Subject: knee continuous passive motion machine

We hire out rehabilitation equipment to hospitals, and to patients at home after knee surgery. We need a continuous passive motion machine that lies on the bed and slowly bends and straightens one leg for hours at a time. We expect to take 200 a year.

It must serve either leg. Patients measure 350 to 450 mm from hip joint to knee joint, and 430 to 560 mm from knee joint to sole. Staff set the lengths without tools. The heaviest leg is 27 kg: 16 kg on the thigh, 8 kg on the calf and 3 kg on the foot. We want 5° past straight to 120° of flexion, at a speed selectable up to 2° a second. The foot is carried too, and a stiff ankle may resist with 10 N m.

Machine and patient share a mattress of 900 × 2,000 mm. Nothing hard may lie under the buttock. The machine may be 330 mm wide at most, so that the other leg lies beside it, and it must not creep along the bed. One technician carries it up the stairs, so 15 kg complete.

It runs from 230 V and draws 90 W at most, to IEC 60601-1. The patient needs a stop within reach, and a power cut must not drop the leg. If the knee resists, the machine must give way, even when its control program has failed. No gap should be able to trap a finger. Everything is wiped with disinfectant, and whatever touches the foot must come off for washing.

The maker is a general machining and sheet-metal shop. It has no moulds or press tools, and one fitter assembles each machine with hand tools.

The designer's answer:

**Pushing a straight leg into bending**

The hard moment is the first one. A straight leg has to be lifted at the knee, and almost any push from the foot end runs along the bone. With the largest and heaviest leg, the slings put about 15.5 kg on the knee hinge and the frame adds 2 kg, so 172 N.

A motor at the knee would need about 172 N × 0.235 m = 40 N m there. That means a large gearhead on the moving leg, beside the other thigh. I keep the motor on the bed and make the leg frame a slider-crank: the thigh frame is the crank, the calf frame the rod, and a carriage on a rail pushes its foot end.

If the carriage took hold on the calf's own line, a straight knee would be the dead centre. So two arms drop the pivot 158 mm below the calf tubes. At the longest calf the knee is then still more than 10° from dead centre at its stop, 6° past straight. Two steel dowels in each knee form that stop and another at 122°, whatever the leg's length.

With the largest leg, 5° past straight, the knee stands 55 mm above the line from hip to pivot. The thrust is 172 × 447 × 496 / (942 × 55) = about 740 N. With friction in shoes, seals and hinges I allow 1,000 N.

A 24 V planetary motor gives 1 N m at 300 rpm. On a belt pulley of 10 mm radius that is 100 N. On a plain 4 mm lead screw at 40 percent efficiency it is 630 N. A 12 × 4 ball screw at 90 percent gives 1 × 2π × 0.9 / 0.004 = 1,410 N and 20 mm/s, so I take that. A ball screw runs backward under load, so the motor carries a spring brake that holds when current fails. Current is capped at 2.8 A, which makes the worst thrust 1,580 N, or 790 N a side. I size the frame for that.

**Rail and carriage**

The rail is a 6063 extrusion, 160 × 60 mm and 670 mm long, with 2.2 mm walls. One section gives the screw's chamber, two T-tracks and the screw ports; a folded and welded box would need its tracks added and straightened. Four acetal shoes run in the tracks, whose 7.6 mm mouths keep fingers out.

The screw drives a block whose fin rises through a slot closed by two rubber lips. The nut floats on this block and passes thrust alone, so the shoes take the tilt. Two angular contact bearings fix the screw at the motor end, and the other end floats. The fin opens a limit switch 3 mm before a polyurethane buffer at each end.

**Legs of different lengths**

Thigh and calf frames are 16 mm tubes over 11.7 mm rods. A hand-tight M6 knob presses with about 1.2 kN, and friction on two sides at 0.15 holds some 360 N. That is too little for 790 N. So each of these knobs has a hardened cone point that drops into one of a row of pockets 5 mm apart.

The arms put a lever on the calf tubes: 790 N × 155 mm / 275 mm³ = 445 MPa. S355 would yield, so these tubes are chrome-molybdenum steel. Their margin depends on the heat treatment in which the tube is supplied: to be tested. They must become thicker, and so must the calf rods. Once the inner hip post lifts off, one side may take all 1,580 N: even an 18 × 3 mm tube would bear 1,580 × 155 / 459 = 534 MPa, and with the largest leg the bare rod at the tube's end 1,580 × 54 / 157 = 543 MPa. The arms also stand 71 mm inside these tubes and bend them sideways, which the new sizes must bear too. The thigh tubes have no such lever and stay S355.

Hip to knee runs from 280 to 460 mm, and knee to sole from 452 to 620 mm. The short end is set by the calf sling, which then stands 1 mm from the knee's socket.

At the hip, a plate across the bed would be simplest, but the patient would lie on it. Instead two padded posts stand either side of the thigh, and a tube from each runs to a hollowed yoke 160 mm toward the knee. Two rods from the yoke slide in the rail and set the hip's reach over 200 mm.

**The foot**

The folded cradle hangs on the arms at the ankle. A link from the carriage turns it as the knee moves, and a knob shifts the link's lower pin by 28 mm to set the foot's angle. At 10 N m and a lever of about 40 mm the link carries 250 N.

**Making 200 a year**

Nothing is moulded or stamped. Arms, side plates and end plates are laser-cut 6061, with bearing seats finished on the mill. Knee halves, tube holders, yoke and posts are milled from bar, and pins and bolts are turned. Cradle and housing are folded 5052 sheet, with inside radii of one to three times the sheet's thickness. Slings are cut leatherette closed by press studs. Motor, screw, bearings, bushes, knobs, switches, adapter and bed straps are bought.

**Wiring and stopping**

An external medical adapter makes 24 V, and nothing in the machine is above that. The hand control hangs on a 2.2 m lead. Its stop button interrupts both the motor relay and the brake. Six keys and a display on the housing set angles, speed and force. An angle sensor in the far knee closes the loop. Its lead keeps to the frame's outer side and is coiled round the sliding rods, so none lies on the bed. The three plugs have two, four and five pins and cannot be exchanged.

A wired ceiling on the motor current follows the knee's angle: 2.8 A past straight, 0.63 A at 90°. If the controller does not reverse on load, 87 percent of the limit trips the relay.

**Putting it together**

Screw, bearings, carriage and motor end plate are built on the bench and slid into the rail as one unit. Motor, housing, hip bracket and thigh frame follow. The arms go on next, then the calf tubes from the sides, and the knees are closed. Ankle link, foot liner and slings come last. For service the cover lies beside its tray on long leads.

**What it meets and what it misses**

- Range: missed. Between the limit switches a medium leg (425 and 495 mm) gets 3° past straight to 117°. The largest leg gets 5° past straight to 112°, and the smallest reaches 116°. Full range for the largest needs about 60 mm more rail, and mattress length is already short. So rail and screw must grow at the hip end, and for the smallest the yoke must move about 43 mm nearer the hip.
- Leg lengths: thigh met, with 280 to 460 mm for 350 to 450 mm. Knee to sole is met at 560 mm and missed at 430 mm, since the frame stops at 452 mm. Calf sling and calf tubes must start 22 mm further from the knee.
- Speed: met, at least 2.5° a second everywhere. At 5° past straight, full motor speed would give about 20° a second, so the controller slows down there. Should it fail to, a wired limit trips the relay when the knee sensor's second channel shows more than 3° a second: to be tested. A broken sensor lead blinds this limit, so the motor then runs at a tenth of its speed, which is about 2° a second at 5° past straight.
- Leg weight: as drawn the thrust is enough, 1,410 N against 1,000 N. Higher arm pivots and a single hip post will press harder on the shoes, so their friction is to be tested. A 16 kg thigh 450 mm long is some 210 mm across, and hip pads 186 mm apart would squeeze it. So the leg frame is 24 mm wider than that, and the pads stand 210 mm apart. That only just clears the thigh, which is thicker at the top, so there it needs the room that a lift-off inner post will give: to be tried on heavy patients.
- Hip bracket: on a very soft mattress each reach rod bends under 790 N × 79 mm = 62 N m. With a single hip post one rod may take double. A 14 mm rod would then bear 470 MPa, so the rods are 16 mm thick: 1,580 × 79 / 396 = 315 MPa. That is past the yield of soft 304 bar, about 205 MPa, so it holds only with cold-drawn bar, which is ordered with 500 MPa yield: to be tested.
- Width: about 318 mm over the calf knobs and 296 mm over the cross feet. That is within 330 mm, but leaves only 12 mm should heavy thighs need more room.
- Creeping: two straps, 20 mm wide and 2.5 m long with cam buckles, come in the box. They pass through slots in the cross feet and round the mattress, with the buckles at its edge: to be tested.
- Mattress length: a medium leg leaves 0.85 m above the hip joint, which is tight. With the bracket 90 mm out for the largest leg, 0.76 m is left: missed for tall patients unless the bed extends. To ask the buyer: can they have one?
- Mass: open. I book 13.7 kg, the sum of the pieces with adapter and hand control, and the two straps add about 0.2 kg. The leads and the mains cord aren't in that sum and add about 0.2 kg more. The longer rail and screw add about 0.3 kg, which leaves 0.6 kg for all other changes. Whether that is enough must be added up once they have their sizes.
- Power: 24 V × 3.05 A = 73 W at most for motor and brake, plus a few watts of electronics. With the adapter's losses the peak from the mains comes near 90 W: to be tested. If it is over, the 2.8 A cap must come down.
- Nothing under the buttock: missed as long as the inner post is fixed. It stands level with the hip joint, but the crotch lies nearer the knee and may keep it out. Inner post and thigh rod must lift off by hand on either side, and the sensor's lead, now tied to the far ones, needs another way. The outer side must be made strong enough for all 1,580 N, from arm to reach knob: its S355 hip tube would yield at 1,580 × 79 / 275 = 454 MPa. The post stands 123 mm from the middle and the reach rods only 50 mm, so the outer reach knob must even hold 1,580 × 173 / 100 = about 2,700 N. The new sizes are to be worked out. The yoke, once moved to 117 mm from the hip joint, may reach the buttock too: to be tested.
- Either leg (leg frame and foot liner are symmetrical), setting without tools (all four settings have knobs), washable foot liner (its two loops open by hook and loop), no moulds or press tools (extruded profiles are bought): met.
- Stop and power cut: provided, with the brake's hold to be tested. The largest patient's hip is about 1.2 m from the hand control's socket, within its 2.2 m lead.
- Giving way: missed for light legs, and otherwise to be tested. At 90° a stiff knee with a light 10 kg leg may meet about 40 N m, more than the heaviest leg meets. Just past straight more can get through: 0.87 × 1,580 N × 55 mm = 76 N m, less the leg's weight and friction. So staff must set the force for light patients, and a wired leg-weight selector, lightest at switch-on, must lower the ceiling. Its steps and its place on the housing have to be worked out.
- Finger gaps: missed. The thigh band closes to a few millimetres from the rail, and the arms to 3 mm from its shoulders at the knee's stop. With the calf frame 22 mm shorter and the longest thigh, the arms would even strike these shoulders. So the arms must be slimmer and pivot higher on the carriage, until both gaps keep the 25 mm that leave a finger free; how much higher has to be worked out.
- Stiff ankle: the link carries its 250 N, but the knob holds the lower pin by friction alone, some 360 N when hand-tight: to be tested.
- Disinfectant, hours of running and assembly by one fitter: to be tested.
- IEC 60601-1: the adapter is bought to it; the whole machine is to be tested.

**Still to be drawn**

The model that follows doesn't have the changes listed here, and they add mass. Its release waits for:
- leg-weight selector
- arms and carriage
- rail, screw and yoke
- calf rods, calf tubes and calf sling
- hip posts, hip tubes, thigh rods, reach knobs and sensor lead

design.py (build123d, millimetres) builds the pieces and their assembly, and ends with product, the parts list, where each made piece names the folder of its shop programs. Its other words: bodies: what moves as one, the first standing still; joins: how the copies of a body hold; joints: a tree, each at 0 in the pose drawn; stops: copies that meet at the end of a range; loops: pins that close a linkage; couples: gears, screws, belts and cables; followers: pushed along until they touch; cables: drawn only; order: each copy with the way it comes from, and how far; show: about six seconds of the product at work; comes_out: pulls right out; bends: pressed aside as the other moves; in_place: wound, tied or threaded where it sits; carries: the load of its use; yearly: how many are made in a year; spec: the ratings, loads, sizes and flows of such a product; drives: what moves each axis; tools: tool points with their payload; unit: two parts of one bought reducer or screw. Part 1 of 4:

FILE: design.py
"""Knee continuous passive motion machine: a screw-driven carriage on a ribbed rail bends a hinged leg frame."""

import math

from build123d import *


# ---------------------------------------------------------------- linkage
# X runs from the hip axis toward the foot. The calf's own frame starts at the knee, along the tube and square to it.
AXLE_Z, HIP_Z = 98, 103  # arm pivot and hip axis above the bed
PIVOT_X = 505  # arm pivot from the hip
THIGH_L = 425  # hip to knee, as set
THIGH_RANGE = (280, 460)
CALF_TRAVEL = (-43, 125)  # knee to sole 452 to 620
PIVOT_ALONG, PIVOT_BELOW = 408, 158  # arm pivot from the knee
CARRIAGE_TRAVEL = (-198, 350)  # buffer to buffer; as set, the knee goes from 117 degrees to its stop
KNEE_STOP, KNEE_BENT = 6, 122  # metal stops, past straight and in flexion, whatever the leg's length
REACH_TRAVEL = (-155, 45)  # hip bracket, drawn out and pushed in
TILT_PIN_X = -16  # lower pin of the ankle link from the arm pivot
TILT_TRAVEL = (-14, 14)  # down and up; at the lowest, the sole is square to a straight leg
KNEE_Y, THIGH_Y, CALF_Y = 129, 118, 140  # side frames from the middle: a thigh 210 wide lies between the hip pads

# ---------------------------------------------------------------- rail
FOOT_H, FOOT_D = 10, 20
RAIL_X, RAIL_L, RAIL_W, RAIL_H = 250, 670, 160, 60
RAIL_WALL, RAIL_R, RAIL_FOOT_R = 2.2, 6, 2
RAIL_END = RAIL_X + RAIL_L
CHAMBER_W = 58  # room for the screw and the limit switches
TRACK_Y, GROOVE_W, RECESS_W = 53, 18, 26
TRACK_MOUTH, TRACK_W, TRACK_H = 7.6, 20, 7  # the mouth is too narrow for a finger
STEP_Y, STEP_EDGE_R = TRACK_Y + TRACK_W / 2 + RAIL_WALL, 2
STEP_DROP, STEP_R = 9, 12  # the round shoulders lie so low that the arms' bellies clear them by 3 mm at the knee's stop, at any leg length
SLOT_W, SEAL_W, SEAL_T, SEAL_RISE = 12, 12.6, 1.2, 1
PORTS = [(35, 6, 45), (74, 36, 180)]  # screw ports: y, z and the way they open
PORT_OD, PORT_THREAD = 8.4, 14
END_T = 5
SENSOR_HOLE, LIMIT_HOLE, CABLE_HOLE, CABLE_BORE = (45, 36), (-25, 47), 16, 14  # cable ways in the motor end plate, which the leads' plugs pass
WIRE_WAY, WIRE_WAY_L, WIRE_WAY_W, WIRE_WAY_DEPTH = (30, 49), 26, 10, 3  # groove in the hip end plate, round the rail's web
SENSOR_SOCKET_AT, SOCKET_SEAT, LEAD_D = (55, 35), 16, 3  # in the hip end plate: y and z, and its recess; the sensor's lead
CROSS_L, CROSS_W, CROSS_T, CROSS_EDGE, CROSS_PAD_Y = 296, 32, 4, 8, 122  # cross feet, their screws from one edge
BED_STRAP_Y, BED_STRAP_SLOT = 139, (21, 6)  # for 20 mm straps round the mattress
CROSS_NUT_X = RAIL_END - 12

# ---------------------------------------------------------------- drive
SCREW_Z, SCREW_D, SCREW_LEAD, SCREW_L = 36, 12, 4, 638
JOURNAL_D, JOURNAL_L, JOURNAL_THREAD, FLOAT_L = 8, 28, 12, 8
DRIVE_END_D, DRIVE_END_L, DRIVE_END_FLAT = 6, 12, 2.5
BEARING_OD, BEARING_W, BEARING_RING = 22, 7, 12.5  # 708, the fixed pair
FLOAT_OD, FLOAT_W, FLOAT_RING = 16, 5, 10.6  # 688, which slides in its block's neck
PILOT_L, SPACER_L = 2, 4  # the outer bearing stands this far in the motor end plate, and centres it
SHOULDER_X = RAIL_END + PILOT_L - 2 * BEARING_W
NUT_D, NUT_L, NUT_FLANGE, NUT_FLANGE_T, NUT_FLATS, NUT_PCD = 24, 40, 40, 10, 30, 32
NUT_SEAT, ROCKER_W, ROCKER_H, NUT_SHOULDER = 25, 4, 1.2, 12  # the nut floats, and pushes on a ridge at the height of its axis
BLOCK_L, BLOCK_W, BLOCK_H, BLOCK_LEDGE, BLOCK_SCREWS = 25, 36, 32, 4, (26, 22)  # bearing block
BUFFER_D, BUFFER_BORE, BUFFER_L, BUFFER_SEAT = 24, 17, 12, 2
DRIVE_L, DRIVE_W, DRIVE_H, DRIVE_BORE = 42, 42, 34, 14
FIN_L, FIN_T, FIN_NOSE, FIN_TIP, FIN_SCREWS = 90, 8, 9, 1.6, 40  # its noses part the seals, and are the cams of the limit switches
DRIVE_AT, FIN_MID = 4, (DRIVE_L - NUT_FLANGE_T) / 2  # the fin's middle from the arm pivot, and from the nut's flange
SWITCH_L, SWITCH_PITCH, SWITCH_T, SWITCH_PRESSED = 19.8, 9.5, 6.4, 15  # from its screws, the roller opens it at 16 and bottoms at 14
SWITCH_AT = (14, FIN_T / 2 + SWITCH_PRESSED)  # from the end plate and from the screw's axis
LEVER_HINGE, LEVER_L, LEVER_REST, LEVER_SWING, ROLLER_D, ROLLER_RISE = (-8.6, 7.6), 20, 13, 11.3, 4.8, 3.4
SHELF_L, SHELF_W, SHELF_T, LUG_L, LUG_W, LUG_H, LUG_SCREW = 23, 11, 4, 8, 12, 12, 6  # switch holder
SWITCH_SLOT = (9, 5)  # in the end plates: each switch is set to the middle of its overtravel, up to 2 mm either way
TRIP_EARLY = 3  # the limit switches open this far before the buffers, and the fin runs on past their rollers
COUPLING_X, COUPLING_D, COUPLING_HUB, COUPLING_JAW = SHOULDER_X + JOURNAL_L + 1, 20, 11, 8
MOTOR_D, GEARBOX_L, CAN_L, BRAKE_L = 42, 41.5, 67, 24
MOTOR_SPIGOT, MOTOR_PCD, MOTOR_SHAFT, MOTOR_SHAFT_L, MOTOR_FLAT = 25, 32, 8, 22, 3
MOTOR_X = COUPLING_X + COUPLING_HUB + COUPLING_JAW + MOTOR_SHAFT_L
HOUSING_L, HOUSING_W, HOUSING_BORE, HOUSING_NECK, HOUSING_SINK = MOTOR_X - RAIL_END - END_T, 34, 22, 16, 10
SPIGOT_D, SPIGOT_L, MOTOR_SEAT, EAR_Y, EAR_W, EAR_T, KEY_WAY = 19, 2.5, 3, 26, 14, 7, 6

# ---------------------------------------------------------------- carriage
SIDE_L, SIDE_H, SIDE_R, SIDE_T, SIDE_Y = 148, 46, 20, 6, 65
SIDE_CAP_SCREWS, SIDE_FLUSH_SCREW = [(-52, 16), (52, 16)], (27, -14)
CORE_L, CORE_H, CORE_WALL, CORE_FLOOR = 116, 43, 12, 5
CORE_Y = SIDE_Y - SIDE_T
HOOD_T = 0.8
SHOE_X, SHOE_L, SHOE_SCREWS, SHOE_PLAY, SHOE_SINK = 41, 24, 12, 0.3, 4.8  # the screws' heads lie deeper than the soles wear
TRACK_FLOOR = FOOT_H + RAIL_H - 2 * RAIL_WALL - TRACK_H
SHOE_H = AXLE_Z - CORE_H / 2 - TRACK_FLOOR
FIN_TOP = AXLE_Z - CORE_H / 2 - SCREW_Z

# ---------------------------------------------------------------- pivots
PIN_D, PIN_PLAY, BUSH_OD, BUSH_FLANGE, BUSH_FLANGE_T = 8, 0.04, 10, 15, 1
LONG_BUSH, SHORT_BUSH, END_PLAY, ARM_PLAY = 7.5, 5.5, 0.2, 0.4  # the plays lie at each end of a bush
WASHER_T = 1.6  # ISO 7089 M6
BOLT_HEAD, BOLT_HEAD_T, BOLT_KEY, BOLT_KEY_DEPTH = 18, 2.5, 5, 3
BOLT_RELIEF_D, BOLT_RELIEF_L = 4.6, 1.6
CLINCH_HOLE, STANDOFF_D = {3: 4.2, 6: 8.7}, 4.2

# ---------------------------------------------------------------- arms, from the arm pivot in the calf's frame
ARM_T, ARM_Y = 6, SIDE_Y + ARM_PLAY + BUSH_FLANGE_T
ARM_SWEEP, ARM_SWEEP_R = (-60, 102), 133  # centre and radius of the outer edge
ARM_INNER, ARM_INNER_R, ARM_LEAD_ANGLE, ARM_HEAD_R = 20.5, 35, 45, 17
ARM_EYE_R = ARM_SWEEP_R - math.hypot(*ARM_SWEEP)
ANKLE = (ARM_INNER + ARM_HEAD_R, ARM_SWEEP[1] + math.sqrt((ARM_SWEEP_R - ARM_HEAD_R) ** 2 - (ARM_INNER + ARM_HEAD_R - ARM_SWEEP[0]) ** 2))
TIE = (34, 81)
TIE_D, TIE_FLANGE, TIE_FLANGE_T, TIE_SCREWS = 14, 27, 5, 21
HOLDER_X = TIE[0]
HOLDER_HEAD, HOLDER_HEAD_R, HOLDER_TAIL, HOLDER_TAIL_R = 11, 18, -61, 16  # from the tube's axis
HOLDER_H, HOLDER_CREASE, HOLDER_BLEND, HOLDER_TIP_H = 80, -12, 15, 17
HOLDER_SEAT, HOLDER_UNDER, HOLDER_UNDER_H, HOLDER_UNDER_R = -24, -10, 56, 5
HOLDER_BORE_END, HOLDER_PIN_X, HOLDER_LEAD_IN = 12, 4, 0.8
HOLDER_SCREWS, HOLDER_DOWELS = [(0, -54), (0, -32)], [(8, -68), (9, -42)]
HOLDER_TUBE_Z = CALF_Y - ARM_Y - ARM_T

# ---------------------------------------------------------------- telescopes, from the knee (the thigh rod from the hip)
TUBE_D, TUBE_WALL = 16, 2
ROD_D, ROD_SEAT_D, ROD_FLAT = 11.7, 11.8, 4.6  # the flat lies this far from the axis
ROD_FROM, CROSS_PIN_D, ROD_PIN_X = 7, 4, 12
THIGH_TUBE, THIGH_KNOB_X = (12, 226), 212
THIGH_PIN_X, THIGH_ROD_TO = 17, 260
CALF_TUBE, CALF_KNOB_X = (82, PIVOT_ALONG + HOLDER_X + HOLDER_BORE_END), 229
CALF_ROD_TO = 368
BOSS_D, BOSS_TOP = 10, 17.5
KNOB_D, KNOB_T, KNOB_HUB, KNOB_HUB_L, KNOB_STUD, TILT_STUD, LONG_STUD = 38, 11, 18, 12, 16, 20, 30
LOCK_D, LOCK_PITCH, STUD_TIP = 4.8, 5, 0.4  # 90 degree pockets in the flats, rim to rim, for the studs' sharp cone points
LOCK_DEPTH = (LOCK_D - STUD_TIP) / 2
BAND_W, BAND_T, BAND_ANGLE, BAND_FLAT = 16, 4, 67, 43

# ---------------------------------------------------------------- knee and hip
KNEE_R, KNEE_FLAT, KNEE_SPLIT, KNEE_BLEND = 26, 23.5, (BUSH_FLANGE_T + END_PLAY) / 2, 3
CALF_SOCKET_D, CALF_SOCKET_END, THIGH_SOCKET_D, THIGH_SOCKET_END = 16, 35, 20, 29.5
AXLE_SEAT, AXLE_HEAD, AXLE_HEAD_T = 14, 14, 3.5
AXLE_FLAT, AXLE_FLAT_L, SET_SCREW_Z = 3.5, 6, 9  # a set screw on this flat keeps the sensor's zero
STOP_R, STOP_D, STOP_L, STOP_SEAT, STOP_PLAY, STOP_FLOOR = 20, 6, 12, 7.5, 0.2, 4.2  # two dowels in grooves
STOP_SWING = (KNEE_STOP + KNEE_BENT) / 2
STOP_TURN = STOP_SWING - KNEE_STOP  # the dowels from the thigh's axis: one way for the near knee, the other way for the far one
POCKET_D, POCKET_FLOOR, SENSOR_D, SENSOR_SEAT, SENSOR_T = 16, 10.5, 20, 16.5, 4
BOOT_WAY, BOOT_ANGLE, BOOT_END = 4, 39, 18  # the notch that keys the sensor by its boot to the main board's zero, and sinks its lead
MAGNET, MAGNET_SLOT, MAGNET_SINK = (6, 4, 3), (9.5, 4.1), 2.5  # a block, whose marked north end points to the axle's flat
AXLE_L = AXLE_SEAT + POCKET_FLOOR + BUSH_FLANGE_T + END_PLAY
HIP_R, HIP_FLAT, HIP_RECESS_D, HIP_RECESS = 20.5, 17.5, 19, 3
HIP_ROD_Z, HIP_SEAT, FORK_W, FORK_FLOOR = -8, -12, 8, 14  # from the ball's centre, outward: the rod lies inside the slot for the eye
HIP_Y = THIGH_Y - HIP_ROD_Z
HIP_AXLE_L = HIP_FLAT - HIP_RECESS - HIP_SEAT + END_PLAY
EYE_W, EYE_DROP, EYE_SCREW_X, EYE_SCREW_DROPS = 31, 48, 9, (26, 42)
EYE_T, EYE_R, EYE_FLARE = 6, 13, 20
EYE_Y = HIP_Y + (FORK_W - LONG_BUSH) / 2 + BUSH_FLANGE_T
POST_T, POST_W, POST_NECK, POST_H, POST_R = 32, 24, 16, 71, 3  # one each side of the thigh; nothing crosses under the hip
POST_STEP = HIP_Z - FOOT_H - EYE_DROP - 0.5
HIP_TUBE_Y = EYE_Y - POST_NECK + POST_W / 2
YOKE_X, YOKE_T, YOKE_H, YOKE_R, YOKE_SEAT = 160, 30, 24, 6, 26  # it crosses below the middle of the thigh, which the sling holds off it
SCOOP_R, PAD_T, PAD_W, PAD_ANGLE = 113, 6, 34, 24  # the yoke's hollow, and its pad
HIP_PAD_W, HIP_PAD_H, HIP_SLEEVE_D, HIP_SLEEVE_BORE = POST_W + PAD_T, 69, 28, 15
REACH_D, REACH_Y, REACH_Z, REACH_TO, REACH_FLAT = 16, 50, 24, 467, 6.7
REACH_ROD_D = REACH_D - 0.08
GUIDE_X, GUIDE_L, GUIDE_IN, GUIDE_H, GUIDE_SCREWS, GUIDE_SCREW_Y = 282, 60, 40, 22, 44, 68

# ---------------------------------------------------------------- foot cradle: along the sole from the ankle, and above the ankle
CRADLE_T, CRADLE_Y, SOLE, FACET = 2, ARM_Y - BUSH_FLANGE_T - END_PLAY - WASHER_T, 53.5, 17
CRADLE_HEEL, CHEEK_HEEL, CHEEK_TOE, FACET_TOE, CRADLE_TOE, CRADLE_TIP = -32, -26, 186, 219, 230, 235
CHEEK_R = 18.5
NOSE, NOSE_R = (-11, 43), 10  # where the ankle link takes hold
LINK_L, LINK_W, LINK_T, LINK_EYE, LINK_LOW, LINK_ANGLE = 166, 16, 5, 18, 73, 26
LINER_T, LINER_Y, LINER_R, LINER_HEEL, LINER_TOE = 3, 56, 15, -24, 212
WING_FOLD, WING_CREST, WING_HEEL, WING_LEAN = [(198, -22), (46, 30)], (135, 22), (-33, 42), 35
BINDING_W, BINDING_T = 8, 1
HEEL_R, HEEL_TOP = 3, 35
LEDGE_W, LEDGE_H, LEDGE_R, LEDGE_RELIEF = 76, 36, 8, 2.5  # it carries the heel when the sole stands upright
LOOP_AT, LOOP_W, LOOP_T, LOOP_SPAN, LOOP_TAIL, LOOP_SLOT = (35, 160), 25, 1, 56, 48, (4, 27)  # the liner's webbing loops, closed behind the sole
STRAP_W, STRAP_T, STRAP_CROWN_R, STRAP_CROWN_ANGLE, STRAP_FLAT = 38, 1.5, 80, 30, 2
ANKLE_STRAP, TOE_STRAP = ((65, 69), 36, 95), ((131, 39), 53, 70)  # crown, its lean from the sole, height
TILT_FROM, TILT_TO, TILT_H, TILT_R = -44, 16, 44, 8
TILT_STAND, TILT_T, TILT_WEB, TILT_CHANNEL, TILT_SLOT = 12, 20, 4, 10.2, 6.4
TILT_SCREWS = [(-28, -14), (-28, 14)]
SLEEVE_FLANGE, SLEEVE_FLANGE_T = 16, 1
LINK_Y = SIDE_Y + TILT_T + SLEEVE_FLANGE_T + END_PLAY + BUSH_FLANGE_T + LINK_T  # its outer face at the lower pin
LINK_JOGGLE = LINK_Y - LINK_T - ARM_Y

# ---------------------------------------------------------------- slings
SLING_T, SLING_WRAP_R, SLING_TUCK, SLING_TUCK_R, SLING_GAP = 1.5, TUBE_D / 2 - 0.2, 70, 4, 4.1  # snapped shut, the loops grip the tubes
SNAP_D, SNAP_HOLE, SNAP_DOWN, FLAP_DOWN = 15, 3.5, 27, 41
THIGH_SLING = dict(at=136, length=128, tube_y=THIGH_Y, slope=50, radius=58, snaps=(-35, 35))
CALF_SLING = dict(at=147, length=136, tube_y=CALF_Y, slope=45, radius=52, snaps=(-47, 0, 47))
NOTCH_W, NOTCH_WRAP = BAND_W + 0.4, 150  # opening for the band, and how far round the tube the sling is whole there
SEAM_IN, SEAM_W, SEAM_DEPTH = 3, 0.6, 0.3

# ---------------------------------------------------------------- foot-end housing, from its front
CASE_X, CASE_L, CASE_T, OVERLAY_T = RAIL_END + END_T, 192, 1.5, 0.2
CASE_H, CASE_Y = RAIL_H - OVERLAY_T, RAIL_W / 2 - CASE_T
TRAY_SIDE, TRAY_FRONT, TRAY_NOTCH, TAB_W, TAB_L = 20, 38, 57, 40, 20
TRAY_SCREWS = [(y, z) for y in (-66, 66) for z in (14, 31)]
COVER_SCREW_X, COVER_SCREW_Z, TAB_SCREW = (22, 180), 13, 12
TRAY_FEET = [(172, y) for y in (-55, 55)]
POWER_AT, POWER_D, POWER_HOLE, POWER_TAB = (-50, 28), 19, 19.2, 4.75  # in the rear wall: y and z
SUPPLY_AT, HAND_AT = (62, 40), (36, 40)  # sockets in the rear wall, so that they stay with the board when the cover comes off
SOCKET_D, SOCKET_HOLE, SOCKET_PANEL = 12, 12.2, 2  # GX12
BOARD_AT, BOARD_L, BOARD_W, BOARD_T, BOARD_POST = (92, 49), 160, 50, 1.6, 8
BOARD_HOLES = [(x, y) for x in (-76, 0, 76) for y in (-21, 21)]
PLUGS = dict(brake=(66, -19), motor=(54, -19), display=(-12, -19), keys=(-27, -19), supply=(64, 19), hand=(35, 19), hip=(-9, 19), foot=(-19, 19), sensor=(-40, 19))
SUPPLY_PITCH = 5  # JST NV, 10 A; the motor has JST VH at 3.96, so neither plug goes on the other's pins
KEY_PITCH, KEYS_AT, KEYS_L, KEYS_W, KEYS_PLUG = 22, (27, -36), 50, 62, (18.5, 0)
KEYS = [(i * KEY_PITCH / 2, j * KEY_PITCH) for i in (-1, 1) for j in (-1, 0, 1)]
KEYS_HOLES = [(x, j * KEY_PITCH / 2) for x in (-21, 21) for j in (-1, 1)]
KEY_D, KEY_HOLE, KEY_GAP, KEY_PAD_T = 12, 18, 0.2, 0.3  # the film spans the hole unglued, and the cap stands clear of it
KEY_SWITCH_H, KEY_STEM, KEY_STEM_IN = 5, 3.5, 1
KEY_H = BOARD_POST - KEY_SWITCH_H + KEY_STEM_IN - KEY_GAP
DISPLAY_AT, DISPLAY_BOARD, DISPLAY_HOLES, DISPLAY_WINDOW = (26, 34), (43, 71), (39, 67), (29, 56)
PANE, PANE_R, PANE_PLAY = (33, 60), 4, 0.2  # flush in the cover, under the rim of the overlay's window
OVERLAY_FROM, OVERLAY_L, OVERLAY_W, OVERLAY_NOTCH = 2, 165, 144, 5
ADAPTER_AT, ADAPTER_L, ADAPTER_W, ADAPTER_H = (1040, 215), 140, 60, 32
HANDLE_AT, HANDLE_D, HANDLE_L, HANDLE_BORE, HANDLE_BORE_L = (20, 175), 30, 90, 15, 75  # by the patient's hand
BUTTON_THREAD, BUTTON_THREAD_L, GLAND_THREAD = 16, 10, 12  # M16 x 1 and M12 x 1.5
THUMB_AT, THUMB_THREAD, THUMB_PITCH, THUMB_SEAT_D, THUMB_SEAT = (50, 28), 12, 0.75, 15, 12.5  # two push buttons in the handle's side, M12 x 0.75

# ISO metric coarse threads, and the holes for ISO 4762 and ISO 10642 screws
PITCH = {2: 0.4, 2.5: 0.45, 3: 0.5, 4: 0.7, 5: 0.8, 6: 1}
CLEAR = {2.5: 2.9, 3: 3.4, 4: 4.5, 5: 5.5, 6: 6.6}
COUNTERBORE = {3: 6.2, 4: 7.5}
LEAD_IN, DOWEL_PRESS = 0.4, 0.02

NEAR, FAR = -1, 1
SIDES = (NEAR, FAR)
LOW = (Align.CENTER, Align.CENTER, Align.MIN)
HIGH = (Align.CENTER, Align.CENTER, Align.MAX)
FROM_BASE = (Align.CENTER, Align.MIN)
X, Y, Z = Vector(1, 0, 0), Vector(0, 1, 0), Vector(0, 0, 1)


def sin(degrees):
    return math.sin(math.radians(degrees))


def cos(degrees):
    return math.cos(math.radians(degrees))


def tan(degrees):
    return math.tan(math.radians(degrees))


def on(point, normal, x=None):
    """A place on a face: its z points out of the face."""
    return Location(Plane(origin=point, x_dir=x, z_dir=normal))


def corners(length, width):
    return [(i * length / 2, j * width / 2) for i in SIDES for j in SIDES]


def square_pattern(pcd):
    """Four holes on a bolt circle, at 45 degrees."""
    return corners(pcd * cos(45), pcd * cos(45))


def tangent(point, centre, radius, hand):
    """Where a line from the point touches the circle."""
    away = Vector(point) - Vector(centre)
    return Vector(centre) + away.normalized().rotate(Axis.Z, hand * math.degrees(math.acos(radius / away.length))) * radius


def spun(*profile):
    """A round solid about z from its (radius, height) outline."""
    return Solid.revolve(Face(Wire.make_polygon([(r, 0, z) for r, z in profile])), 360, Axis.Z)


# ---------------------------------------------------------------- hole features: each goes down from the current locations
def hole(*profile):
    add(spun((0, 0), *profile, (0, profile[-1][1])) if profile[-1][0] else spun((0, 0), *profile), mode=Mode.SUBTRACT)


def drill_point(d):
    return d / 2 / tan(59)


def bored(d, depth, lead=0):
    """Flat-bottomed or through, with a lead-in where something is put into it."""
    hole(*([(d / 2 + lead, 0)] if lead else []), (d / 2, -lead), (d / 2, -depth))


def drilled(d, depth, lead=0):
    hole(*([(d / 2 + lead, 0)] if lead else []), (d / 2, -lead), (d / 2, -depth), (0, -depth - drill_point(d)))


def tapped(size, depth):
    """Blind, drilled three pitches past the thread."""
    core, floor = size - PITCH[size], depth + 3 * PITCH[size]
    hole((size / 2, 0), (size / 2, -depth), (core / 2, -depth), (core / 2, -floor), (0, -floor - drill_point(core)))


def countersunk(size, depth):
    rim, shank = 1.12 * size, CLEAR[size] / 2
    hole((rim, 0), (shank, shank - rim), (shank, -depth))


def counterbored(size, depth, sink):
    hole((COUNTERBORE[size] / 2, 0), (COUNTERBORE[size] / 2, -sink), (CLEAR[size] / 2, -sink), (CLEAR[size] / 2, -depth))


def key_socket(flats, depth):
    """A hexagon, broached in a drilled hole."""
    drilled(flats, depth + 1)
    add(Solid.extrude(Face(Wire.make_polygon([(X * flats / 2 / cos(30)).rotate(Axis.Z, 60 * i) for i in range(6)])), -Z * depth), mode=Mode.SUBTRACT)


# ---------------------------------------------------------------- sheet features
def k_factor(radius, t):
    return 0.38 if radius <= t else 0.43 if radius <= 3 * t else 0.5


def allowance(angle, radius, t):
    return math.radians(abs(angle)) * (radius + k_factor(radius, t) * t)


def bend_row(t, width, *steps, both=True):
    """Parallel bends out from x = 0. A step is a straight length or (angle, inner radius). Gives the bends, and the x at the end of each step."""
    bends, ends, x = [], [], 0
    for step in steps:
        run = allowance(*step, t) if isinstance(step, tuple) else step
        if isinstance(step, tuple):
            bends += [((side * (x + run / 2), -width / 2), (side * (x + run / 2), width / 2), *step) for side in (SIDES if both else (1,))]
        x += run
        ends.append(x)
    return bends, ends


def fold(flat, t, bends, base=(0, 0), layer=None):
    """Folds a flat pattern of thickness t, or a layer of it, along its bend lines (from, to, angle, inner radius); the panel under base stays where it is."""
    low, high = layer or (0, t)
    blank, zones, solids = flat.faces()[0], [], []
    for a, b, angle, radius in bends:
        line, w = Vector(b) - Vector(a), allowance(angle, radius, t)
        frame = on((Vector(a) + Vector(b)) / 2, Z, line.cross(Z))
        zones += [(frame, strip, w, angle, radius) for strip in blank.intersect(Face.make_rect(w, line.length + 0.02).moved(frame)).faces()]
    panels = list(Sketch([blank]).cut(*[zone[1] for zone in zones]).faces())

    def lay(panel, place):
        solids.append(Solid.extrude(panel, Z * (high - low)).moved(place * Pos(0, 0, low)))
        for zone in [z for z in zones if z[1].distance_to(panel) < 1e-3]:
            if zone not in zones:  # reached the other way round an opening
                continue
            zones.remove(zone)
            frame, strip, w, angle, radius = zone
            if (frame.inverse() * Pos(strip.closest_points(panel)[1])).position.X > 0:
                frame = frame * Rot(0, 0, 180)
            frame = frame * Pos(-w / 2, 0, 0)
            centre = t + radius if angle > 0 else -radius
            turn = lambda share: place * frame * Pos(0, 0, centre) * Rot(0, -angle * share, 0) * Pos(0, 0, -centre)
            part = strip.moved(frame.inverse())
            marks = sorted({round(v.X / w, 5) for v in part.vertices()})
            for m, n in zip(marks, marks[1:]):
                for cut in part.intersect(Edge.make_line(((m + n) / 2 * w, -1e3), ((m + n) / 2 * w, 1e3))).edges():
                    y0, y1 = sorted(v.Y for v in cut.vertices())
                    section = Face(Wire.make_polygon([(0, y0, low), (0, y1, low), (0, y1, high), (0, y0, high)]))
                    solids.append(Solid.revolve(section, abs(angle) * (n - m), Axis((0, 0, centre), -Y * math.copysign(1, angle))).moved(turn(m)))
            for child in [p for p in panels if p.distance_to(strip) < 1e-3]:
                panels.remove(child)
                beyond = (frame.inverse() * Pos(strip.closest_points(child)[1])).position.X > w / 2
                lay(child, turn(1) * Pos(-w, 0, 0) * frame.inverse() if beyond else place)

    first = min(panels, key=lambda p: p.distance_to(Vertex(*base, 0)))
    panels.remove(first)
    lay(first, Location())
    return solids[0].fuse(*solids[1:], tol=1e-4).clean()


# ================================================================ rail and its ends
def rounded_box(height, top_r):
    with BuildSketch() as outline:
        Rectangle(RAIL_W, height, align=FROM_BASE)
        fillet(outline.vertices().group_by(Axis.Y)[-1], top_r)
        fillet(outline.vertices().group_by(Axis.Y)[0], RAIL_FOOT_R)
    return outline.sketch


def rail_outline():
    with BuildSketch() as outline:
        add(rounded_box(RAIL_H - STEP_DROP, STEP_R))
        RectangleRounded(2 * STEP_Y, RAIL_H, STEP_EDGE_R, align=FROM_BASE)
        fillet([outline.vertices().sort_by_distance((s * STEP_Y, RAIL_H - STEP_DROP))[0] for s in SIDES], 0.8)
    return outline.sketch


def side_chambers():
    web = CHAMBER_W / 2 + RAIL_WALL
    with BuildSketch() as chambers:
        with Locations((web, RAIL_WALL)):
            Rectangle(RAIL_W / 2 - RAIL_WALL - web, RAIL_H - STEP_DROP - 2 * RAIL_WALL, align=(Align.MIN, Align.MIN))
        fillet(chambers.vertices().group_by(Axis.Y)[-1].sort_by(Axis.X)[-1], STEP_R - RAIL_WALL)
        fillet(chambers.vertices().group_by(Axis.Y)[0], RAIL_R - RAIL_WALL)
        with Locations(((web + TRACK_Y) / 2, RAIL_H / 2)):
            RectangleRounded(TRACK_Y - web, RAIL_H - 2 * RAIL_WALL, RAIL_R - RAIL_WALL)
        mirror(about=Plane.YZ)
    return chambers.sketch


def rail_section():
    track_floor = TRACK_FLOOR - FOOT_H
    core = 4 - PITCH[4]
    with BuildSketch() as section:
        add(rail_outline())
        with Locations((0, RAIL_H / 2)):
            RectangleRounded(CHAMBER_W, RAIL_H - 2 * RAIL_WALL, 1, mode=Mode.SUBTRACT)
        add(side_chambers(), mode=Mode.SUBTRACT)
        with Locations((0, RAIL_H - RAIL_WALL)):  # seat of the slot seals
            RectangleRounded(RECESS_W + 2 * RAIL_WALL, 2 * RAIL_WALL, 1)
        with Locations((0, RAIL_H)):
            RectangleRounded(RECESS_W, 2 * RAIL_WALL, 0.4, mode=Mode.SUBTRACT)
        with Locations(*[(s * TRACK_Y, track_floor - RAIL_WALL) for s in SIDES]):  # T-tracks of the shoes, each under a shallow groove
            RectangleRounded(TRACK_W + 2 * RAIL_WALL, TRACK_H + 3 * RAIL_WALL, STEP_EDGE_R, align=FROM_BASE)
            with Locations((0, RAIL_WALL)):
                RectangleRounded(TRACK_W, TRACK_H, 0.4, align=FROM_BASE, mode=Mode.SUBTRACT)
                Rectangle(TRACK_MOUTH, RAIL_H, align=FROM_BASE, mode=Mode.SUBTRACT)
        with Locations(*[(s * TRACK_Y, RAIL_H) for s in SIDES]):
            RectangleRounded(GROOVE_W, 2 * RAIL_WALL, 0.4, mode=Mode.SUBTRACT)
        with Locations(*[Location((s * y, z), 90 + s * (way - 90)) for y, z, way in PORTS for s in SIDES]):
            Circle(PORT_OD / 2)
            Circle(core / 2, mode=Mode.SUBTRACT)
            Polygon((0, 0), (PORT_OD * 0.6, -PORT_OD * 0.6 * tan(30)), (PORT_OD * 0.6, PORT_OD * 0.6 * tan(30)), align=None, mode=Mode.SUBTRACT)
    return section.sketch


def make_rail():
    guide = GUIDE_X - RAIL_X
    with BuildPart() as rail:
        with BuildSketch(Plane.YZ):
            add(rail_section())
        extrude(amount=RAIL_L)
        with Locations((RAIL_L / 2, 0, RAIL_H)):  # slot for the fin
            Box(RAIL_L, SLOT_W, 3 * RAIL_WALL, align=HIGH, mode=Mode.SUBTRACT)
        with Locations(*[on((x, s * y, z), way) for x, way in ((0, -X), (RAIL_L, X)) for y, z, _ in PORTS for s in SIDES]):
            bored(4, PORT_THREAD)
        with Locations(*[on((guide, s * RAIL_W / 2, REACH_Z - FOOT_H), s * Y) for s in SIDES]):
            bored(CLEAR[6], RAIL_WALL)
        with Locations(*[on((guide + x, y, 0), -Z) for x, y in corners(GUIDE_SCREWS, 2 * GUIDE_SCREW_Y)]):
            bored(CLEAR[6], RAIL_WALL)
        with Locations(*[on((CROSS_NUT_X - RAIL_X, s * GUIDE_SCREW_Y, 0), -Z) for s in SIDES]):
            bored(CLINCH_HOLE[6], RAIL_WALL)
    return rail.part


def seal_section():
    """x runs from the lip's edge, which meets its twin's over the middle of the slot, to the foot that is glued to the rail."""
    with BuildSketch() as section:
        Polygon((0, SEAL_RISE), (SLOT_W / 2, 0), (SEAL_W, 0), (SEAL_W, SEAL_T), (SLOT_W / 2, SEAL_T), (0, SEAL_RISE + SEAL_T), align=None)
    return section.sketch


def make_slot_seal():
    with BuildPart() as seal:
        with BuildSketch():
            add(seal_section())
        extrude(amount=(RAIL_L - 1) / 2, both=True)
    return seal.part


def make_cross_foot():
    """Its screws lie on y, and a strap through each end ties the machine to the bed"""
    with BuildPart() as foot:
        with BuildSketch():
            with Locations((CROSS_W / 2 - CROSS_EDGE, 0)):
                RectangleRounded(CROSS_W, CROSS_L, 6)
                with Locations(*[(0, s * BED_STRAP_Y) for s in SIDES]):
                    SlotOverall(*BED_STRAP_SLOT, mode=Mode.SUBTRACT)
            with Locations(*[(0, s * GUIDE_SCREW_Y) for s in SIDES]):
                Circle(CLEAR[6] / 2, mode=Mode.SUBTRACT)
        extrude(amount=CROSS_T)
    return foot.part


END_SCREWS = [(s * y, z) for y, z, _ in PORTS for s in SIDES]
PLATE_AXIS = (0, SCREW_Z - FOOT_H)
BLOCK_SCREW_AT = [(y, PLATE_AXIS[1] + z) for y, z in corners(*BLOCK_SCREWS)]
EAR_SCREW_AT = [(s * EAR_Y, PLATE_AXIS[1]) for s in SIDES]
SWITCH_SLOT_AT = (0, PLATE_AXIS[1] + BLOCK_H / 2 + LUG_SCREW)


def end_plate(outline, openings, threads=()):
    """Its z points away from the rail. Openings are (x, y, diameter)."""
    with BuildPart() as plate:
        with BuildSketch():
            add(outline)
            with Locations(SWITCH_SLOT_AT):
                SlotOverall(*SWITCH_SLOT, mode=Mode.SUBTRACT)
            for x, y, d in openings:
                with Locations((x, y)):
                    Circle(d / 2, mode=Mode.SUBTRACT)
        extrude(amount=END_T)
        with Locations(*[(x, y, END_T) for x, y in END_SCREWS + BLOCK_SCREW_AT]):
            countersunk(4, END_T)
        for x, y in threads:
            with Locations((x, y, END_T)):
                bored(4, END_T)
    return plate.part


def hip_end_blank():
    return end_plate(rail_outline(), [*[(s * REACH_Y, REACH_Z - FOOT_H, REACH_D + 1) for s in SIDES], (-SENSOR_SOCKET_AT[0], SENSOR_SOCKET_AT[1], SOCKET_HOLE)])


def make_hip_end_plate():
    """Its groove leads the flexion switch's wires away from the screw, into the far chamber."""
    with BuildPart() as plate:
        add(hip_end_blank())
        with BuildSketch():
            with Locations((-WIRE_WAY[0], WIRE_WAY[1])):
                SlotOverall(WIRE_WAY_L, WIRE_WAY_W)
        extrude(amount=WIRE_WAY_DEPTH, mode=Mode.SUBTRACT)
        with Locations(on((-SENSOR_SOCKET_AT[0], SENSOR_SOCKET_AT[1], 0), -Z)):
            bored(SOCKET_SEAT, END_T - SOCKET_PANEL)
    return plate.part


def motor_end_blank():
    return end_plate(rounded_box(RAIL_H, RAIL_R), [(*SENSOR_HOLE, CABLE_HOLE), (*LIMIT_HOLE, CABLE_HOLE)], TRAY_SCREWS + EAR_SCREW_AT)


def make_motor_end_plate():
    """It clamps the outer rings of the fixed bearings, and its two bores line the motor up with them."""
    with BuildPart() as plate:
        add(motor_end_blank())
        with Locations(on((*PLATE_AXIS, 0), -Z)):
            bored(BEARING_OD, PILOT_L, LEAD_IN)  # H7 for 708
        with Locations((*PLATE_AXIS, END_T)):
            bored(SPIGOT_D, END_T, LEAD_IN)  # H7 for the motor housing
    return plate.part


# ================================================================ screw drive
def make_bearing_block():
    """z = 0 lies on the end plate; the switch holder lies on its top, +y. One block holds the fixed bearings in its seat, the other the floating one in its neck."""
    with BuildPart() as block:
        with BuildSketch():
            with Locations((BLOCK_LEDGE / 2, 0)):
                RectangleRounded(BLOCK_W + BLOCK_LEDGE, BLOCK_H, 2)
        extrude(amount=BLOCK_L)
        with Locations(on((0, 0, 0), -Z)):
            bored(BEARING_OD, 2 * BEARING_W - PILOT_L, LEAD_IN)  # H7 for 708
        with Locations((0, 0, BLOCK_L)):
            bored(BUFFER_D, BUFFER_SEAT, LEAD_IN)
        with Locations((0, 0, BLOCK_L - BUFFER_SEAT)):
            bored(FLOAT_OD, BLOCK_L, LEAD_IN)  # H7 for 688
        with Locations(*[on((x, y, 0), -Z) for x, y in corners(*BLOCK_SCREWS)]):
            tapped(4, 9)
    return block.part


SHELF_OUT = SWITCH_AT[1] + 4


def switch_holder_outline():
    crook = (LUG_L, SHELF_OUT - SHELF_W)
    with BuildSketch() as outline:
        Polygon((0, -LUG_W / 2), (LUG_L, -LUG_W / 2), crook, (SHELF_L, crook[1]), (SHELF_L, SHELF_OUT), (0, SHELF_OUT), align=None)
        fillet(outline.vertices().sort_by_distance(crook)[0], 3.5)
    return outline.sketch


def make_switch_holder():
    """x runs along the screw from the end plate. It slides sideways on the bearing block, and a screw in its lug clamps it through the plate's slot."""
    with BuildPart() as holder:
        with BuildSketch():
            add(switch_holder_outline())
        extrude(amount=SHELF_T)
        Box(LUG_L, LUG_W, LUG_H, align=(Align.MIN, Align.CENTER, Align.MIN))
        with Locations(on((0, 0, LUG_SCREW), -X)):
            bored(4, LUG_L)
        with Locations(*[(SWITCH_AT[0] + s * SWITCH_PITCH / 2, SWITCH_AT[1], SHELF_T) for s in SIDES]):
            bored(2, SHELF_T)
    return holder.part


def make_buffer():
    with BuildPart() as buffer:
        with BuildSketch():
            Circle(BUFFER_D / 2)
            Circle(BUFFER_BORE / 2, mode=Mode.SUBTRACT)
        extrude(amount=BUFFER_L)
    return buffer.part


def make_bearing_spacer():
    with BuildPart() as spacer:
        Cylinder(6, SPACER_L, align=LOW)
        with Locations((0, 0, SPACER_L)):
            bored(JOURNAL_D + 0.1, SPACER_L, 0.3)
    return spacer.part


FIN_PLANE = Plane(origin=(0, FIN_TOP, FIN_MID), x_dir=Z, z_dir=Y)


def fin_outline():
    with BuildSketch(FIN_PLANE) as outline:
        Polygon((-FIN_L / 2, -FIN_TIP / 2), (FIN_NOSE - FIN_L / 2, -FIN_T / 2), (FIN_L / 2 - FIN_NOSE, -FIN_T / 2), (FIN_L / 2, -FIN_TIP / 2), (FIN_L / 2, 0), (-FIN_L / 2, 0), align=None)
        mirror(about=Plane.XZ)
    return outline.sketch


def make_drive_block():
    """z runs along the screw from the nut's flange; the fin, +y, rises through the rail's slot. The nut passes thrust alone, and the shoes take the tilt."""
    with BuildPart() as block:
        with Locations((0, 0, ROCKER_H)):
            Box(DRIVE_W, DRIVE_H, DRIVE_L - ROCKER_H, align=LOW)
        Box(DRIVE_W, ROCKER_W, ROCKER_H, align=LOW)
        extrude(fin_outline(), amount=FIN_TOP - DRIVE_H / 2, dir=-Y)
        with Locations(on((0, 0, 0), -Z)):
            bored(NUT_SEAT, NUT_L - NUT_FLANGE_T + 1)
            bored(DRIVE_BORE, DRIVE_L)
        with Locations(*[on((x, y, ROCKER_H), -Z) for x, y in square_pattern(NUT_PCD)]):
            tapped(3, 9)
        with Locations(*[on((0, FIN_TOP, FIN_MID + s * FIN_SCREWS / 2), Y) for s in SIDES]):
            tapped(4, 9)
        with Locations(on((0, FIN_TOP, FIN_MID), Y)):
            drilled(4 - DOWEL_PRESS, 9, 0.3)
    return block.part


COUPLING_SCREW_Z = COUPLING_X + COUPLING_HUB / 2 - CASE_X


def make_motor_housing():
    """z = 0 lies on the motor end plate. It encloses the coupling, whose set screw is reached from above, +y."""
    with BuildPart() as housing:
        with BuildSketch():
            RectangleRounded(HOUSING_W, HOUSING_W, 4)
        extrude(amount=HOUSING_L)
        with BuildSketch() as ears:
            RectangleRounded(HOUSING_W, HOUSING_W, 4)
            SlotOverall(2 * EAR_Y + EAR_W, EAR_W)
            fillet(ears.vertices().sort_by_distance((0, 0))[:4], 5.5)
        extrude(amount=EAR_T)
        Cylinder((SPIGOT_D - PIN_PLAY) / 2, SPIGOT_L, align=HIGH)
        with Locations((0, 0, HOUSING_L)):
            bored(MOTOR_SPIGOT, MOTOR_SEAT, LEAD_IN)  # H7 for the gearbox
            bored(HOUSING_BORE, HOUSING_L - HOUSING_SINK)
            bored(HOUSING_NECK, HOUSING_L + SPIGOT_L)
        with Locations(*[on((x, y, 0), -Z) for x, y in square_pattern(MOTOR_PCD)]):
            counterbored(4, HOUSING_L, HOUSING_SINK)
        with Locations(*[on((s * EAR_Y, 0, 0), -Z) for s in SIDES]):
            bored(CLEAR[4], EAR_T)
        with Locations(on((0, HOUSING_W / 2, COUPLING_SCREW_Z), Y)):
            bored(KEY_WAY, HOUSING_W / 2)
    return housing.part


# ================================================================ carriage
SHOE_AT = corners(2 * SHOE_X, 2 * TRACK_Y)
SHOE_SCREW_AT = [(x + s * SHOE_SCREWS / 2, y) for x, y in SHOE_AT for s in SIDES]


def core_section():
    with BuildSketch() as section:
        Rectangle(2 * CORE_Y, CORE_H)
        with Locations((0, CORE_FLOOR - CORE_H / 2)):
            RectangleRounded(2 * (CORE_Y - CORE_WALL), 2 * CORE_H, 4, align=FROM_BASE, mode=Mode.SUBTRACT)
    return section.sketch


def make_carriage_core():
    """A channel about the arm pivots' axis"""
    with BuildPart() as core:
        with BuildSketch(Plane.YZ):
            add(core_section())
        extrude(amount=CORE_L / 2, both=True)
        with Locations(*[on((0, s * CORE_Y, 0), s * Y) for s in SIDES]):
            bored(6, CORE_WALL)
        with Locations(*[on((x, s * CORE_Y, z), s * Y) for x, z in SIDE_CAP_SCREWS for s in SIDES], on((TILT_SCREWS[1][0], CORE_Y, TILT_SCREWS[1][1]), Y)):
            bored(4, CORE_WALL)
        with Locations(*[on((SIDE_FLUSH_SCREW[0], s * CORE_Y, SIDE_FLUSH_SCREW[1]), s * Y) for s in SIDES], on((TILT_SCREWS[0][0], CORE_Y, TILT_SCREWS[0][1]), Y)):
            bored(4, CORE_WALL + 4)
        with Locations(*[on((x, y, -CORE_H / 2), -Z) for x, y in SHOE_SCREW_AT]):
            tapped(4, 13)
        with Locations(*[on((DRIVE_AT + s * FIN_SCREWS / 2, 0, -CORE_H / 2), -Z) for s in SIDES]):
            bored(CLEAR[4], CORE_FLOOR)
        with Locations(on((DRIVE_AT, 0, -CORE_H / 2), -Z)):
            bored(4, CORE_FLOOR, 0.3)
    return core.part


def carriage_hood_flat():
    width, radius = 2 * CORE_Y - 0.2, SIDE_R - HOOD_T
    bends, ends = bend_row(HOOD_T, width, SIDE_L / 2 - SIDE_R, (-90, radius), SIDE_H - 2 * SIDE_R, (-90, radius))
    with BuildSketch() as flat:
        Rectangle(2 * ends[-1], width)
    return flat.sketch, HOOD_T, bends


def make_carriage_hood():
    with BuildPart() as hood:
        add(fold(*carriage_hood_flat()))
    return hood.part


def side_plate(clearances=()):
    with BuildPart() as plate:
        with BuildSketch():
            RectangleRounded(SIDE_L, SIDE_H, SIDE_R)
        extrude(amount=SIDE_T)
        with Locations((0, 0, SIDE_T)):
            bored(PIN_D, SIDE_T, LEAD_IN)
            with Locations(*SIDE_CAP_SCREWS):
                counterbored(4, SIDE_T, 4)
            with Locations(SIDE_FLUSH_SCREW):
                countersunk(4, SIDE_T)
            for spot in clearances:
                with Locations(spot):
                    bored(CLEAR[4], SIDE_T)
    return plate.part


def mirrored(piece):
    with BuildPart() as other:
        add(piece)
        mirror(about=Plane.YZ, mode=Mode.REPLACE)
    return other.part


def make_near_side_plate():
    return side_plate()


def make_far_side_plate():
    return mirrored(side_plate(TILT_SCREWS))

def make_shoe():
    """It slides in the rail's T-track"""
    with BuildPart() as shoe:
        with BuildSketch() as base:
            Rectangle(SHOE_L, TRACK_W - 4 * SHOE_PLAY)
            chamfer(base.vertices(), 1)
        extrude(amount=TRACK_H - SHOE_PLAY)
        with BuildSketch() as neck:
            Rectangle(SHOE_L, TRACK_MOUTH - 2 * SHOE_PLAY)
            chamfer(neck.vertices(), 1)
        extrude(amount=SHOE_H)
        with Locations(*[on((s * SHOE_SCREWS / 2, 0, 0), -Z) for s in SIDES]):
            counterbored(4, SHOE_H, SHOE_SINK)
    return shoe.part


# ================================================================ pivot bolts: z = 0 is the shoulder's end, the M6 thread lies below
BOLTS = {"arm": (SIDE_T + LONG_BUSH + 2 * ARM_PLAY, 11), "ankle": (LONG_BUSH + 2 * END_PLAY, 6 + WASHER_T)}


def pivot_bolt(shoulder, thread):
    r, top = (PIN_D - PIN_PLAY) / 2, shoulder + BOLT_HEAD_T
    with BuildPart() as bolt:
        with BuildSketch(Plane.XZ):
            Polygon((0, -thread), (2.3, -thread), (3, 0.7 - thread), (3, -BOLT_RELIEF_L), (BOLT_RELIEF_D / 2, -BOLT_RELIEF_L), (BOLT_RELIEF_D / 2, 0), (r - 0.3, 0), (r, 0.3), (r, shoulder),
                    (BOLT_HEAD / 2, shoulder), (BOLT_HEAD / 2, top - 0.5), (BOLT_HEAD / 2 - 0.5, top), (0, top), align=None)
        revolve(axis=Axis.Z)
        with Locations((0, 0, top)):
            key_socket(BOLT_KEY, BOLT_KEY_DEPTH)
    return bolt.part


def make_arm_bolt():
    return pivot_bolt(*BOLTS["arm"])


def make_ankle_bolt():
    return pivot_bolt(*BOLTS["ankle"])


def axle(length, head, head_t, thread):
    """Its end, z = 0, stands in a seat, and an M5 screw draws it home."""
    r, top = (PIN_D - PIN_PLAY) / 2, length + head_t
    with BuildPart() as pin:
        with BuildSketch(Plane.XZ):
            Polygon((0, 0), (r - 0.4, 0), (r, 0.4), (r, length), (head / 2, length), (head / 2, top - 0.5), (head / 2 - 0.5, top), (0, top), align=None)
        revolve(axis=Axis.Z)
        with Locations(on((0, 0, 0), -Z)):
            tapped(5, thread)
    return pin.part


# ================================================================ hip bracket
EYE_SCREWS = [(s * EYE_SCREW_X, -drop) for drop in EYE_SCREW_DROPS for s in SIDES]


def make_hip_yoke():
    """A bar about the rods' and tubes' axes, hollowed under the thigh; y is up and z runs toward the rail"""
    with BuildPart() as yoke:
        with BuildSketch():
            RectangleRounded(2 * HIP_TUBE_Y + POST_W, YOKE_H, YOKE_R)
            with Locations((0, SCOOP_R)):
                Circle(SCOOP_R, mode=Mode.SUBTRACT)
        extrude(amount=YOKE_T)
        with Locations(*[(s * REACH_Y, 0, YOKE_T) for s in SIDES]):
            bored(REACH_D, YOKE_SEAT, LEAD_IN)
        with Locations(*[on((s * HIP_TUBE_Y, 0, 0), -Z) for s in SIDES]):
            bored(TUBE_D, YOKE_SEAT, LEAD_IN)
        with Locations(*[on((s * y, -YOKE_H / 2, YOKE_T / 2), -Y) for y in (REACH_Y, HIP_TUBE_Y) for s in SIDES]):
            bored(CROSS_PIN_D, YOKE_H)
    return yoke.part


def make_hip_tube():
    """From the post, x = 0, to the yoke"""
    start, end = 1 - POST_T / 2, YOKE_X - YOKE_T / 2 + YOKE_SEAT
    with BuildPart() as tube:
        with BuildSketch(Plane.YZ.offset(start)):
            Circle(TUBE_D / 2)
            Circle(TUBE_D / 2 - TUBE_WALL, mode=Mode.SUBTRACT)
        extrude(amount=end - start)
        with Locations((0, 0, TUBE_D / 2), (YOKE_X, 0, TUBE_D / 2)):
            bored(CROSS_PIN_D, TUBE_D)
    return tube.part


def make_hip_sleeve():
    """Foam, stretched over the tube from post to yoke"""
    with BuildPart() as sleeve:
        with BuildSketch(Plane.XY.offset(POST_T / 2)):
            Circle(HIP_SLEEVE_D / 2)
            Circle(HIP_SLEEVE_BORE / 2, mode=Mode.SUBTRACT)
        extrude(amount=YOKE_X - (YOKE_T + POST_T) / 2)
    return sleeve.part


def make_hip_post():
    """It stands on z = 0, about the hip tube; the eye lies in the step on its outer side, +y"""
    face = POST_NECK - POST_W / 2
    with BuildPart() as post:
        with BuildSketch():
            RectangleRounded(POST_T, POST_W, POST_R)
        extrude(amount=POST_H)
        with Locations((0, face, POST_STEP)):
            Box(POST_T, POST_W, POST_H, align=(Align.CENTER, Align.MIN, Align.MIN), mode=Mode.SUBTRACT)
        with Locations(*[on((s * POST_T / 2, 0, REACH_Z - FOOT_H), s * X) for s in SIDES]):
            bored(TUBE_D, POST_T / 2, LEAD_IN)
        with Locations(on((0, 0, 0), -Z)):
            drilled(CROSS_PIN_D, 28, 0.3)
        with Locations(*[on((x, face, HIP_Z - FOOT_H + z), Y) for x, z in EYE_SCREWS]):
            tapped(4, 11.5)
    return post.part


def make_hip_pad():
    """One covers the post's inner side, and one its side toward the patient"""
    with BuildPart() as pad:
        with BuildSketch():
            RectangleRounded(HIP_PAD_W, HIP_PAD_H, POST_R)
        extrude(amount=PAD_T)
    return pad.part


def yoke_pad_flat():
    bends, ends = bend_row(PAD_T, PAD_W, 0.5, (PAD_ANGLE, SCOOP_R - PAD_T - 0.5), 2)
    with BuildSketch() as flat:
        Rectangle(2 * ends[-1], PAD_W)
    return flat.sketch, PAD_T, bends


def make_yoke_pad():
    with BuildPart() as pad:
        add(fold(*yoke_pad_flat()))
    return pad.part


def make_hip_eye():
    """Its head stands in the hip ball's slot."""
    flares = [(s * EYE_W / 2, -EYE_FLARE) for s in SIDES]
    with BuildPart() as eye:
        with BuildSketch() as outline:
            with BuildLine():
                left, right = [tangent(flare, (0, 0), EYE_R, s) for flare, s in zip(flares, SIDES)]
                Polyline(left, flares[0], (-EYE_W / 2, -EYE_DROP), (EYE_W / 2, -EYE_DROP), flares[1], right)
                ThreePointArc(right, (0, EYE_R), left)
            make_face()
            fillet(outline.vertices().group_by(Axis.Y)[0], 3)
        extrude(amount=EYE_T)
        with Locations(on((0, 0, 0), -Z)):
            bored(BUSH_OD, EYE_T, LEAD_IN)
        with Locations(*[(*spot, EYE_T) for spot in EYE_SCREWS]):
            counterbored(4, EYE_T, 4)
    return eye.part


def make_hip_axle():
    with BuildPart() as pin:
        add(axle(HIP_AXLE_L, BOLT_HEAD, BOLT_HEAD_T, 12))
        with Locations((0, 0, HIP_AXLE_L + BOLT_HEAD_T)):
            key_socket(BOLT_KEY, BOLT_KEY_DEPTH)
    return pin.part


def lock_row(stud, travel, step):
    """A rod's flat, whose ends, a step high, stop the cone of the knob's loosened stud; and its pockets, one of which lies under the stud as set."""
    ends = stud + travel[0] - STUD_TIP / 2 - step, stud + travel[1] + STUD_TIP / 2 + step
    return ends, range(stud + (math.floor(travel[0] / LOCK_PITCH) + 1) * LOCK_PITCH, math.ceil(stud + travel[1]), LOCK_PITCH)


# A loosened slide runs on past an end setting that has a pocket, so that the seated cone clears the flat's end
REACH_SLIDE = (REACH_TRAVEL[0] - LOCK_DEPTH, REACH_TRAVEL[1] + LOCK_DEPTH)
THIGH_SLIDE = (THIGH_RANGE[0] - THIGH_L, THIGH_RANGE[1] - THIGH_L + LOCK_DEPTH)
CALF_SLIDE = (CALF_TRAVEL[0], CALF_TRAVEL[1] + LOCK_DEPTH)
REACH_ROW = lock_row(GUIDE_X, (-REACH_SLIDE[1], -REACH_SLIDE[0]), REACH_ROD_D / 2 - REACH_FLAT)
THIGH_ROW = lock_row(THIGH_L - THIGH_KNOB_X, THIGH_SLIDE, ROD_D / 2 - ROD_FLAT)
CALF_ROW = lock_row(CALF_KNOB_X, CALF_SLIDE, ROD_D / 2 - ROD_FLAT)


def sliding_rod(d, start, end, pin, flat, ends, pockets):
    """It lies along x with its flat below; pin is the place of its cross pin, and the way that this points."""
    with BuildPart() as rod:
        with BuildSketch(Plane.YZ.offset(start)):
            Circle(d / 2)
        extrude(amount=end - start)
        chamfer(rod.edges().filter_by(GeomType.CIRCLE), 0.5)
        with Locations((sum(ends) / 2, 0, -flat)):
            Box(ends[1] - ends[0], d, d, align=HIGH, mode=Mode.SUBTRACT)
        with Locations(*[on((x, 0, -flat), -Z) for x in pockets]):
            hole((LOCK_D / 2, 0), (0, -LOCK_D / 2))
        with Locations(on(X * pin[0] + pin[1] * d / 2, pin[1])):
            bored(CROSS_PIN_D, d)
    return rod.part


def make_reach_rod():
    """It slides in a guide inside the rail, whose knob locks it; its cross pin turns the pockets toward that knob"""
    return sliding_rod(REACH_ROD_D, YOKE_X + YOKE_T / 2 - YOKE_SEAT, REACH_TO, (YOKE_X, Y), REACH_FLAT, *REACH_ROW)


GUIDE_OUT, GUIDE_LOW = RAIL_W / 2 - RAIL_WALL - REACH_Y, FOOT_H + RAIL_WALL - REACH_Z


def guide_section():
    with BuildSketch() as section:
        with Locations((GUIDE_IN - REACH_Y, GUIDE_LOW)):
            RectangleRounded(GUIDE_OUT + REACH_Y - GUIDE_IN, GUIDE_H, RAIL_R - RAIL_WALL + 0.5, align=(Align.MIN, Align.MIN))
    return section.sketch


def make_rod_guide():
    """It lies in the corner of the rail's side chamber, x outward and y up"""
    with BuildPart() as guide:
        with BuildSketch():
            add(guide_section())
        extrude(amount=GUIDE_L / 2, both=True)
        with Locations(*[on((0, 0, s * GUIDE_L / 2), s * Z) for s in SIDES]):
            bored(REACH_D, GUIDE_L / 2, LEAD_IN)
        with Locations(on((GUIDE_OUT, 0, 0), X)):
            bored(6, GUIDE_OUT)
        with Locations(*[on((GUIDE_SCREW_Y - REACH_Y, GUIDE_LOW, s * GUIDE_SCREWS / 2), -Y) for s in SIDES]):
            tapped(6, 15)
    return guide.part


def hip_ball_blank():
    with BuildPart() as ball:
        Sphere(HIP_R, rotation=(0, 0, 180))
        Cylinder(2 * HIP_R, 2 * HIP_FLAT, mode=Mode.INTERSECT)
        with Locations((0, 0, HIP_FLAT)):
            bored(HIP_RECESS_D, HIP_RECESS)
        with Locations((0, 0, HIP_FLAT - HIP_RECESS)):
            bored(PIN_D, HIP_FLAT - HIP_RECESS - HIP_SEAT, LEAD_IN)
        with Locations(on((0, 0, -HIP_FLAT), -Z)):
            countersunk(5, HIP_FLAT)
    return ball.part


def make_hip_ball():
    """z is the hip axis, outward; the thigh rod comes in along x. It forks over the eye, so that only its round inner side faces the thigh."""
    with BuildPart() as ball:
        add(hip_ball_blank())
        with Locations((FORK_FLOOR, 0, 0)):
            Box(2 * HIP_R, 3 * HIP_R, FORK_W, align=(Align.MAX, Align.CENTER, Align.MIN), mode=Mode.SUBTRACT)
        with Locations(on((HIP_R, 0, HIP_ROD_Z), X)):
            bored(ROD_SEAT_D, HIP_R - ROD_FROM)
        with Locations(on((ROD_PIN_X, HIP_R, HIP_ROD_Z), Y)):
            bored(CROSS_PIN_D, 2 * HIP_R)
    return ball.part


# ================================================================ telescopes and knee
def make_thigh_rod():
    return sliding_rod(ROD_D, ROD_FROM, THIGH_ROD_TO, (ROD_PIN_X, Z), ROD_FLAT, *THIGH_ROW)


def make_calf_rod():
    return sliding_rod(ROD_D, ROD_FROM, CALF_ROD_TO, (ROD_PIN_X, Y), ROD_FLAT, *CALF_ROW)
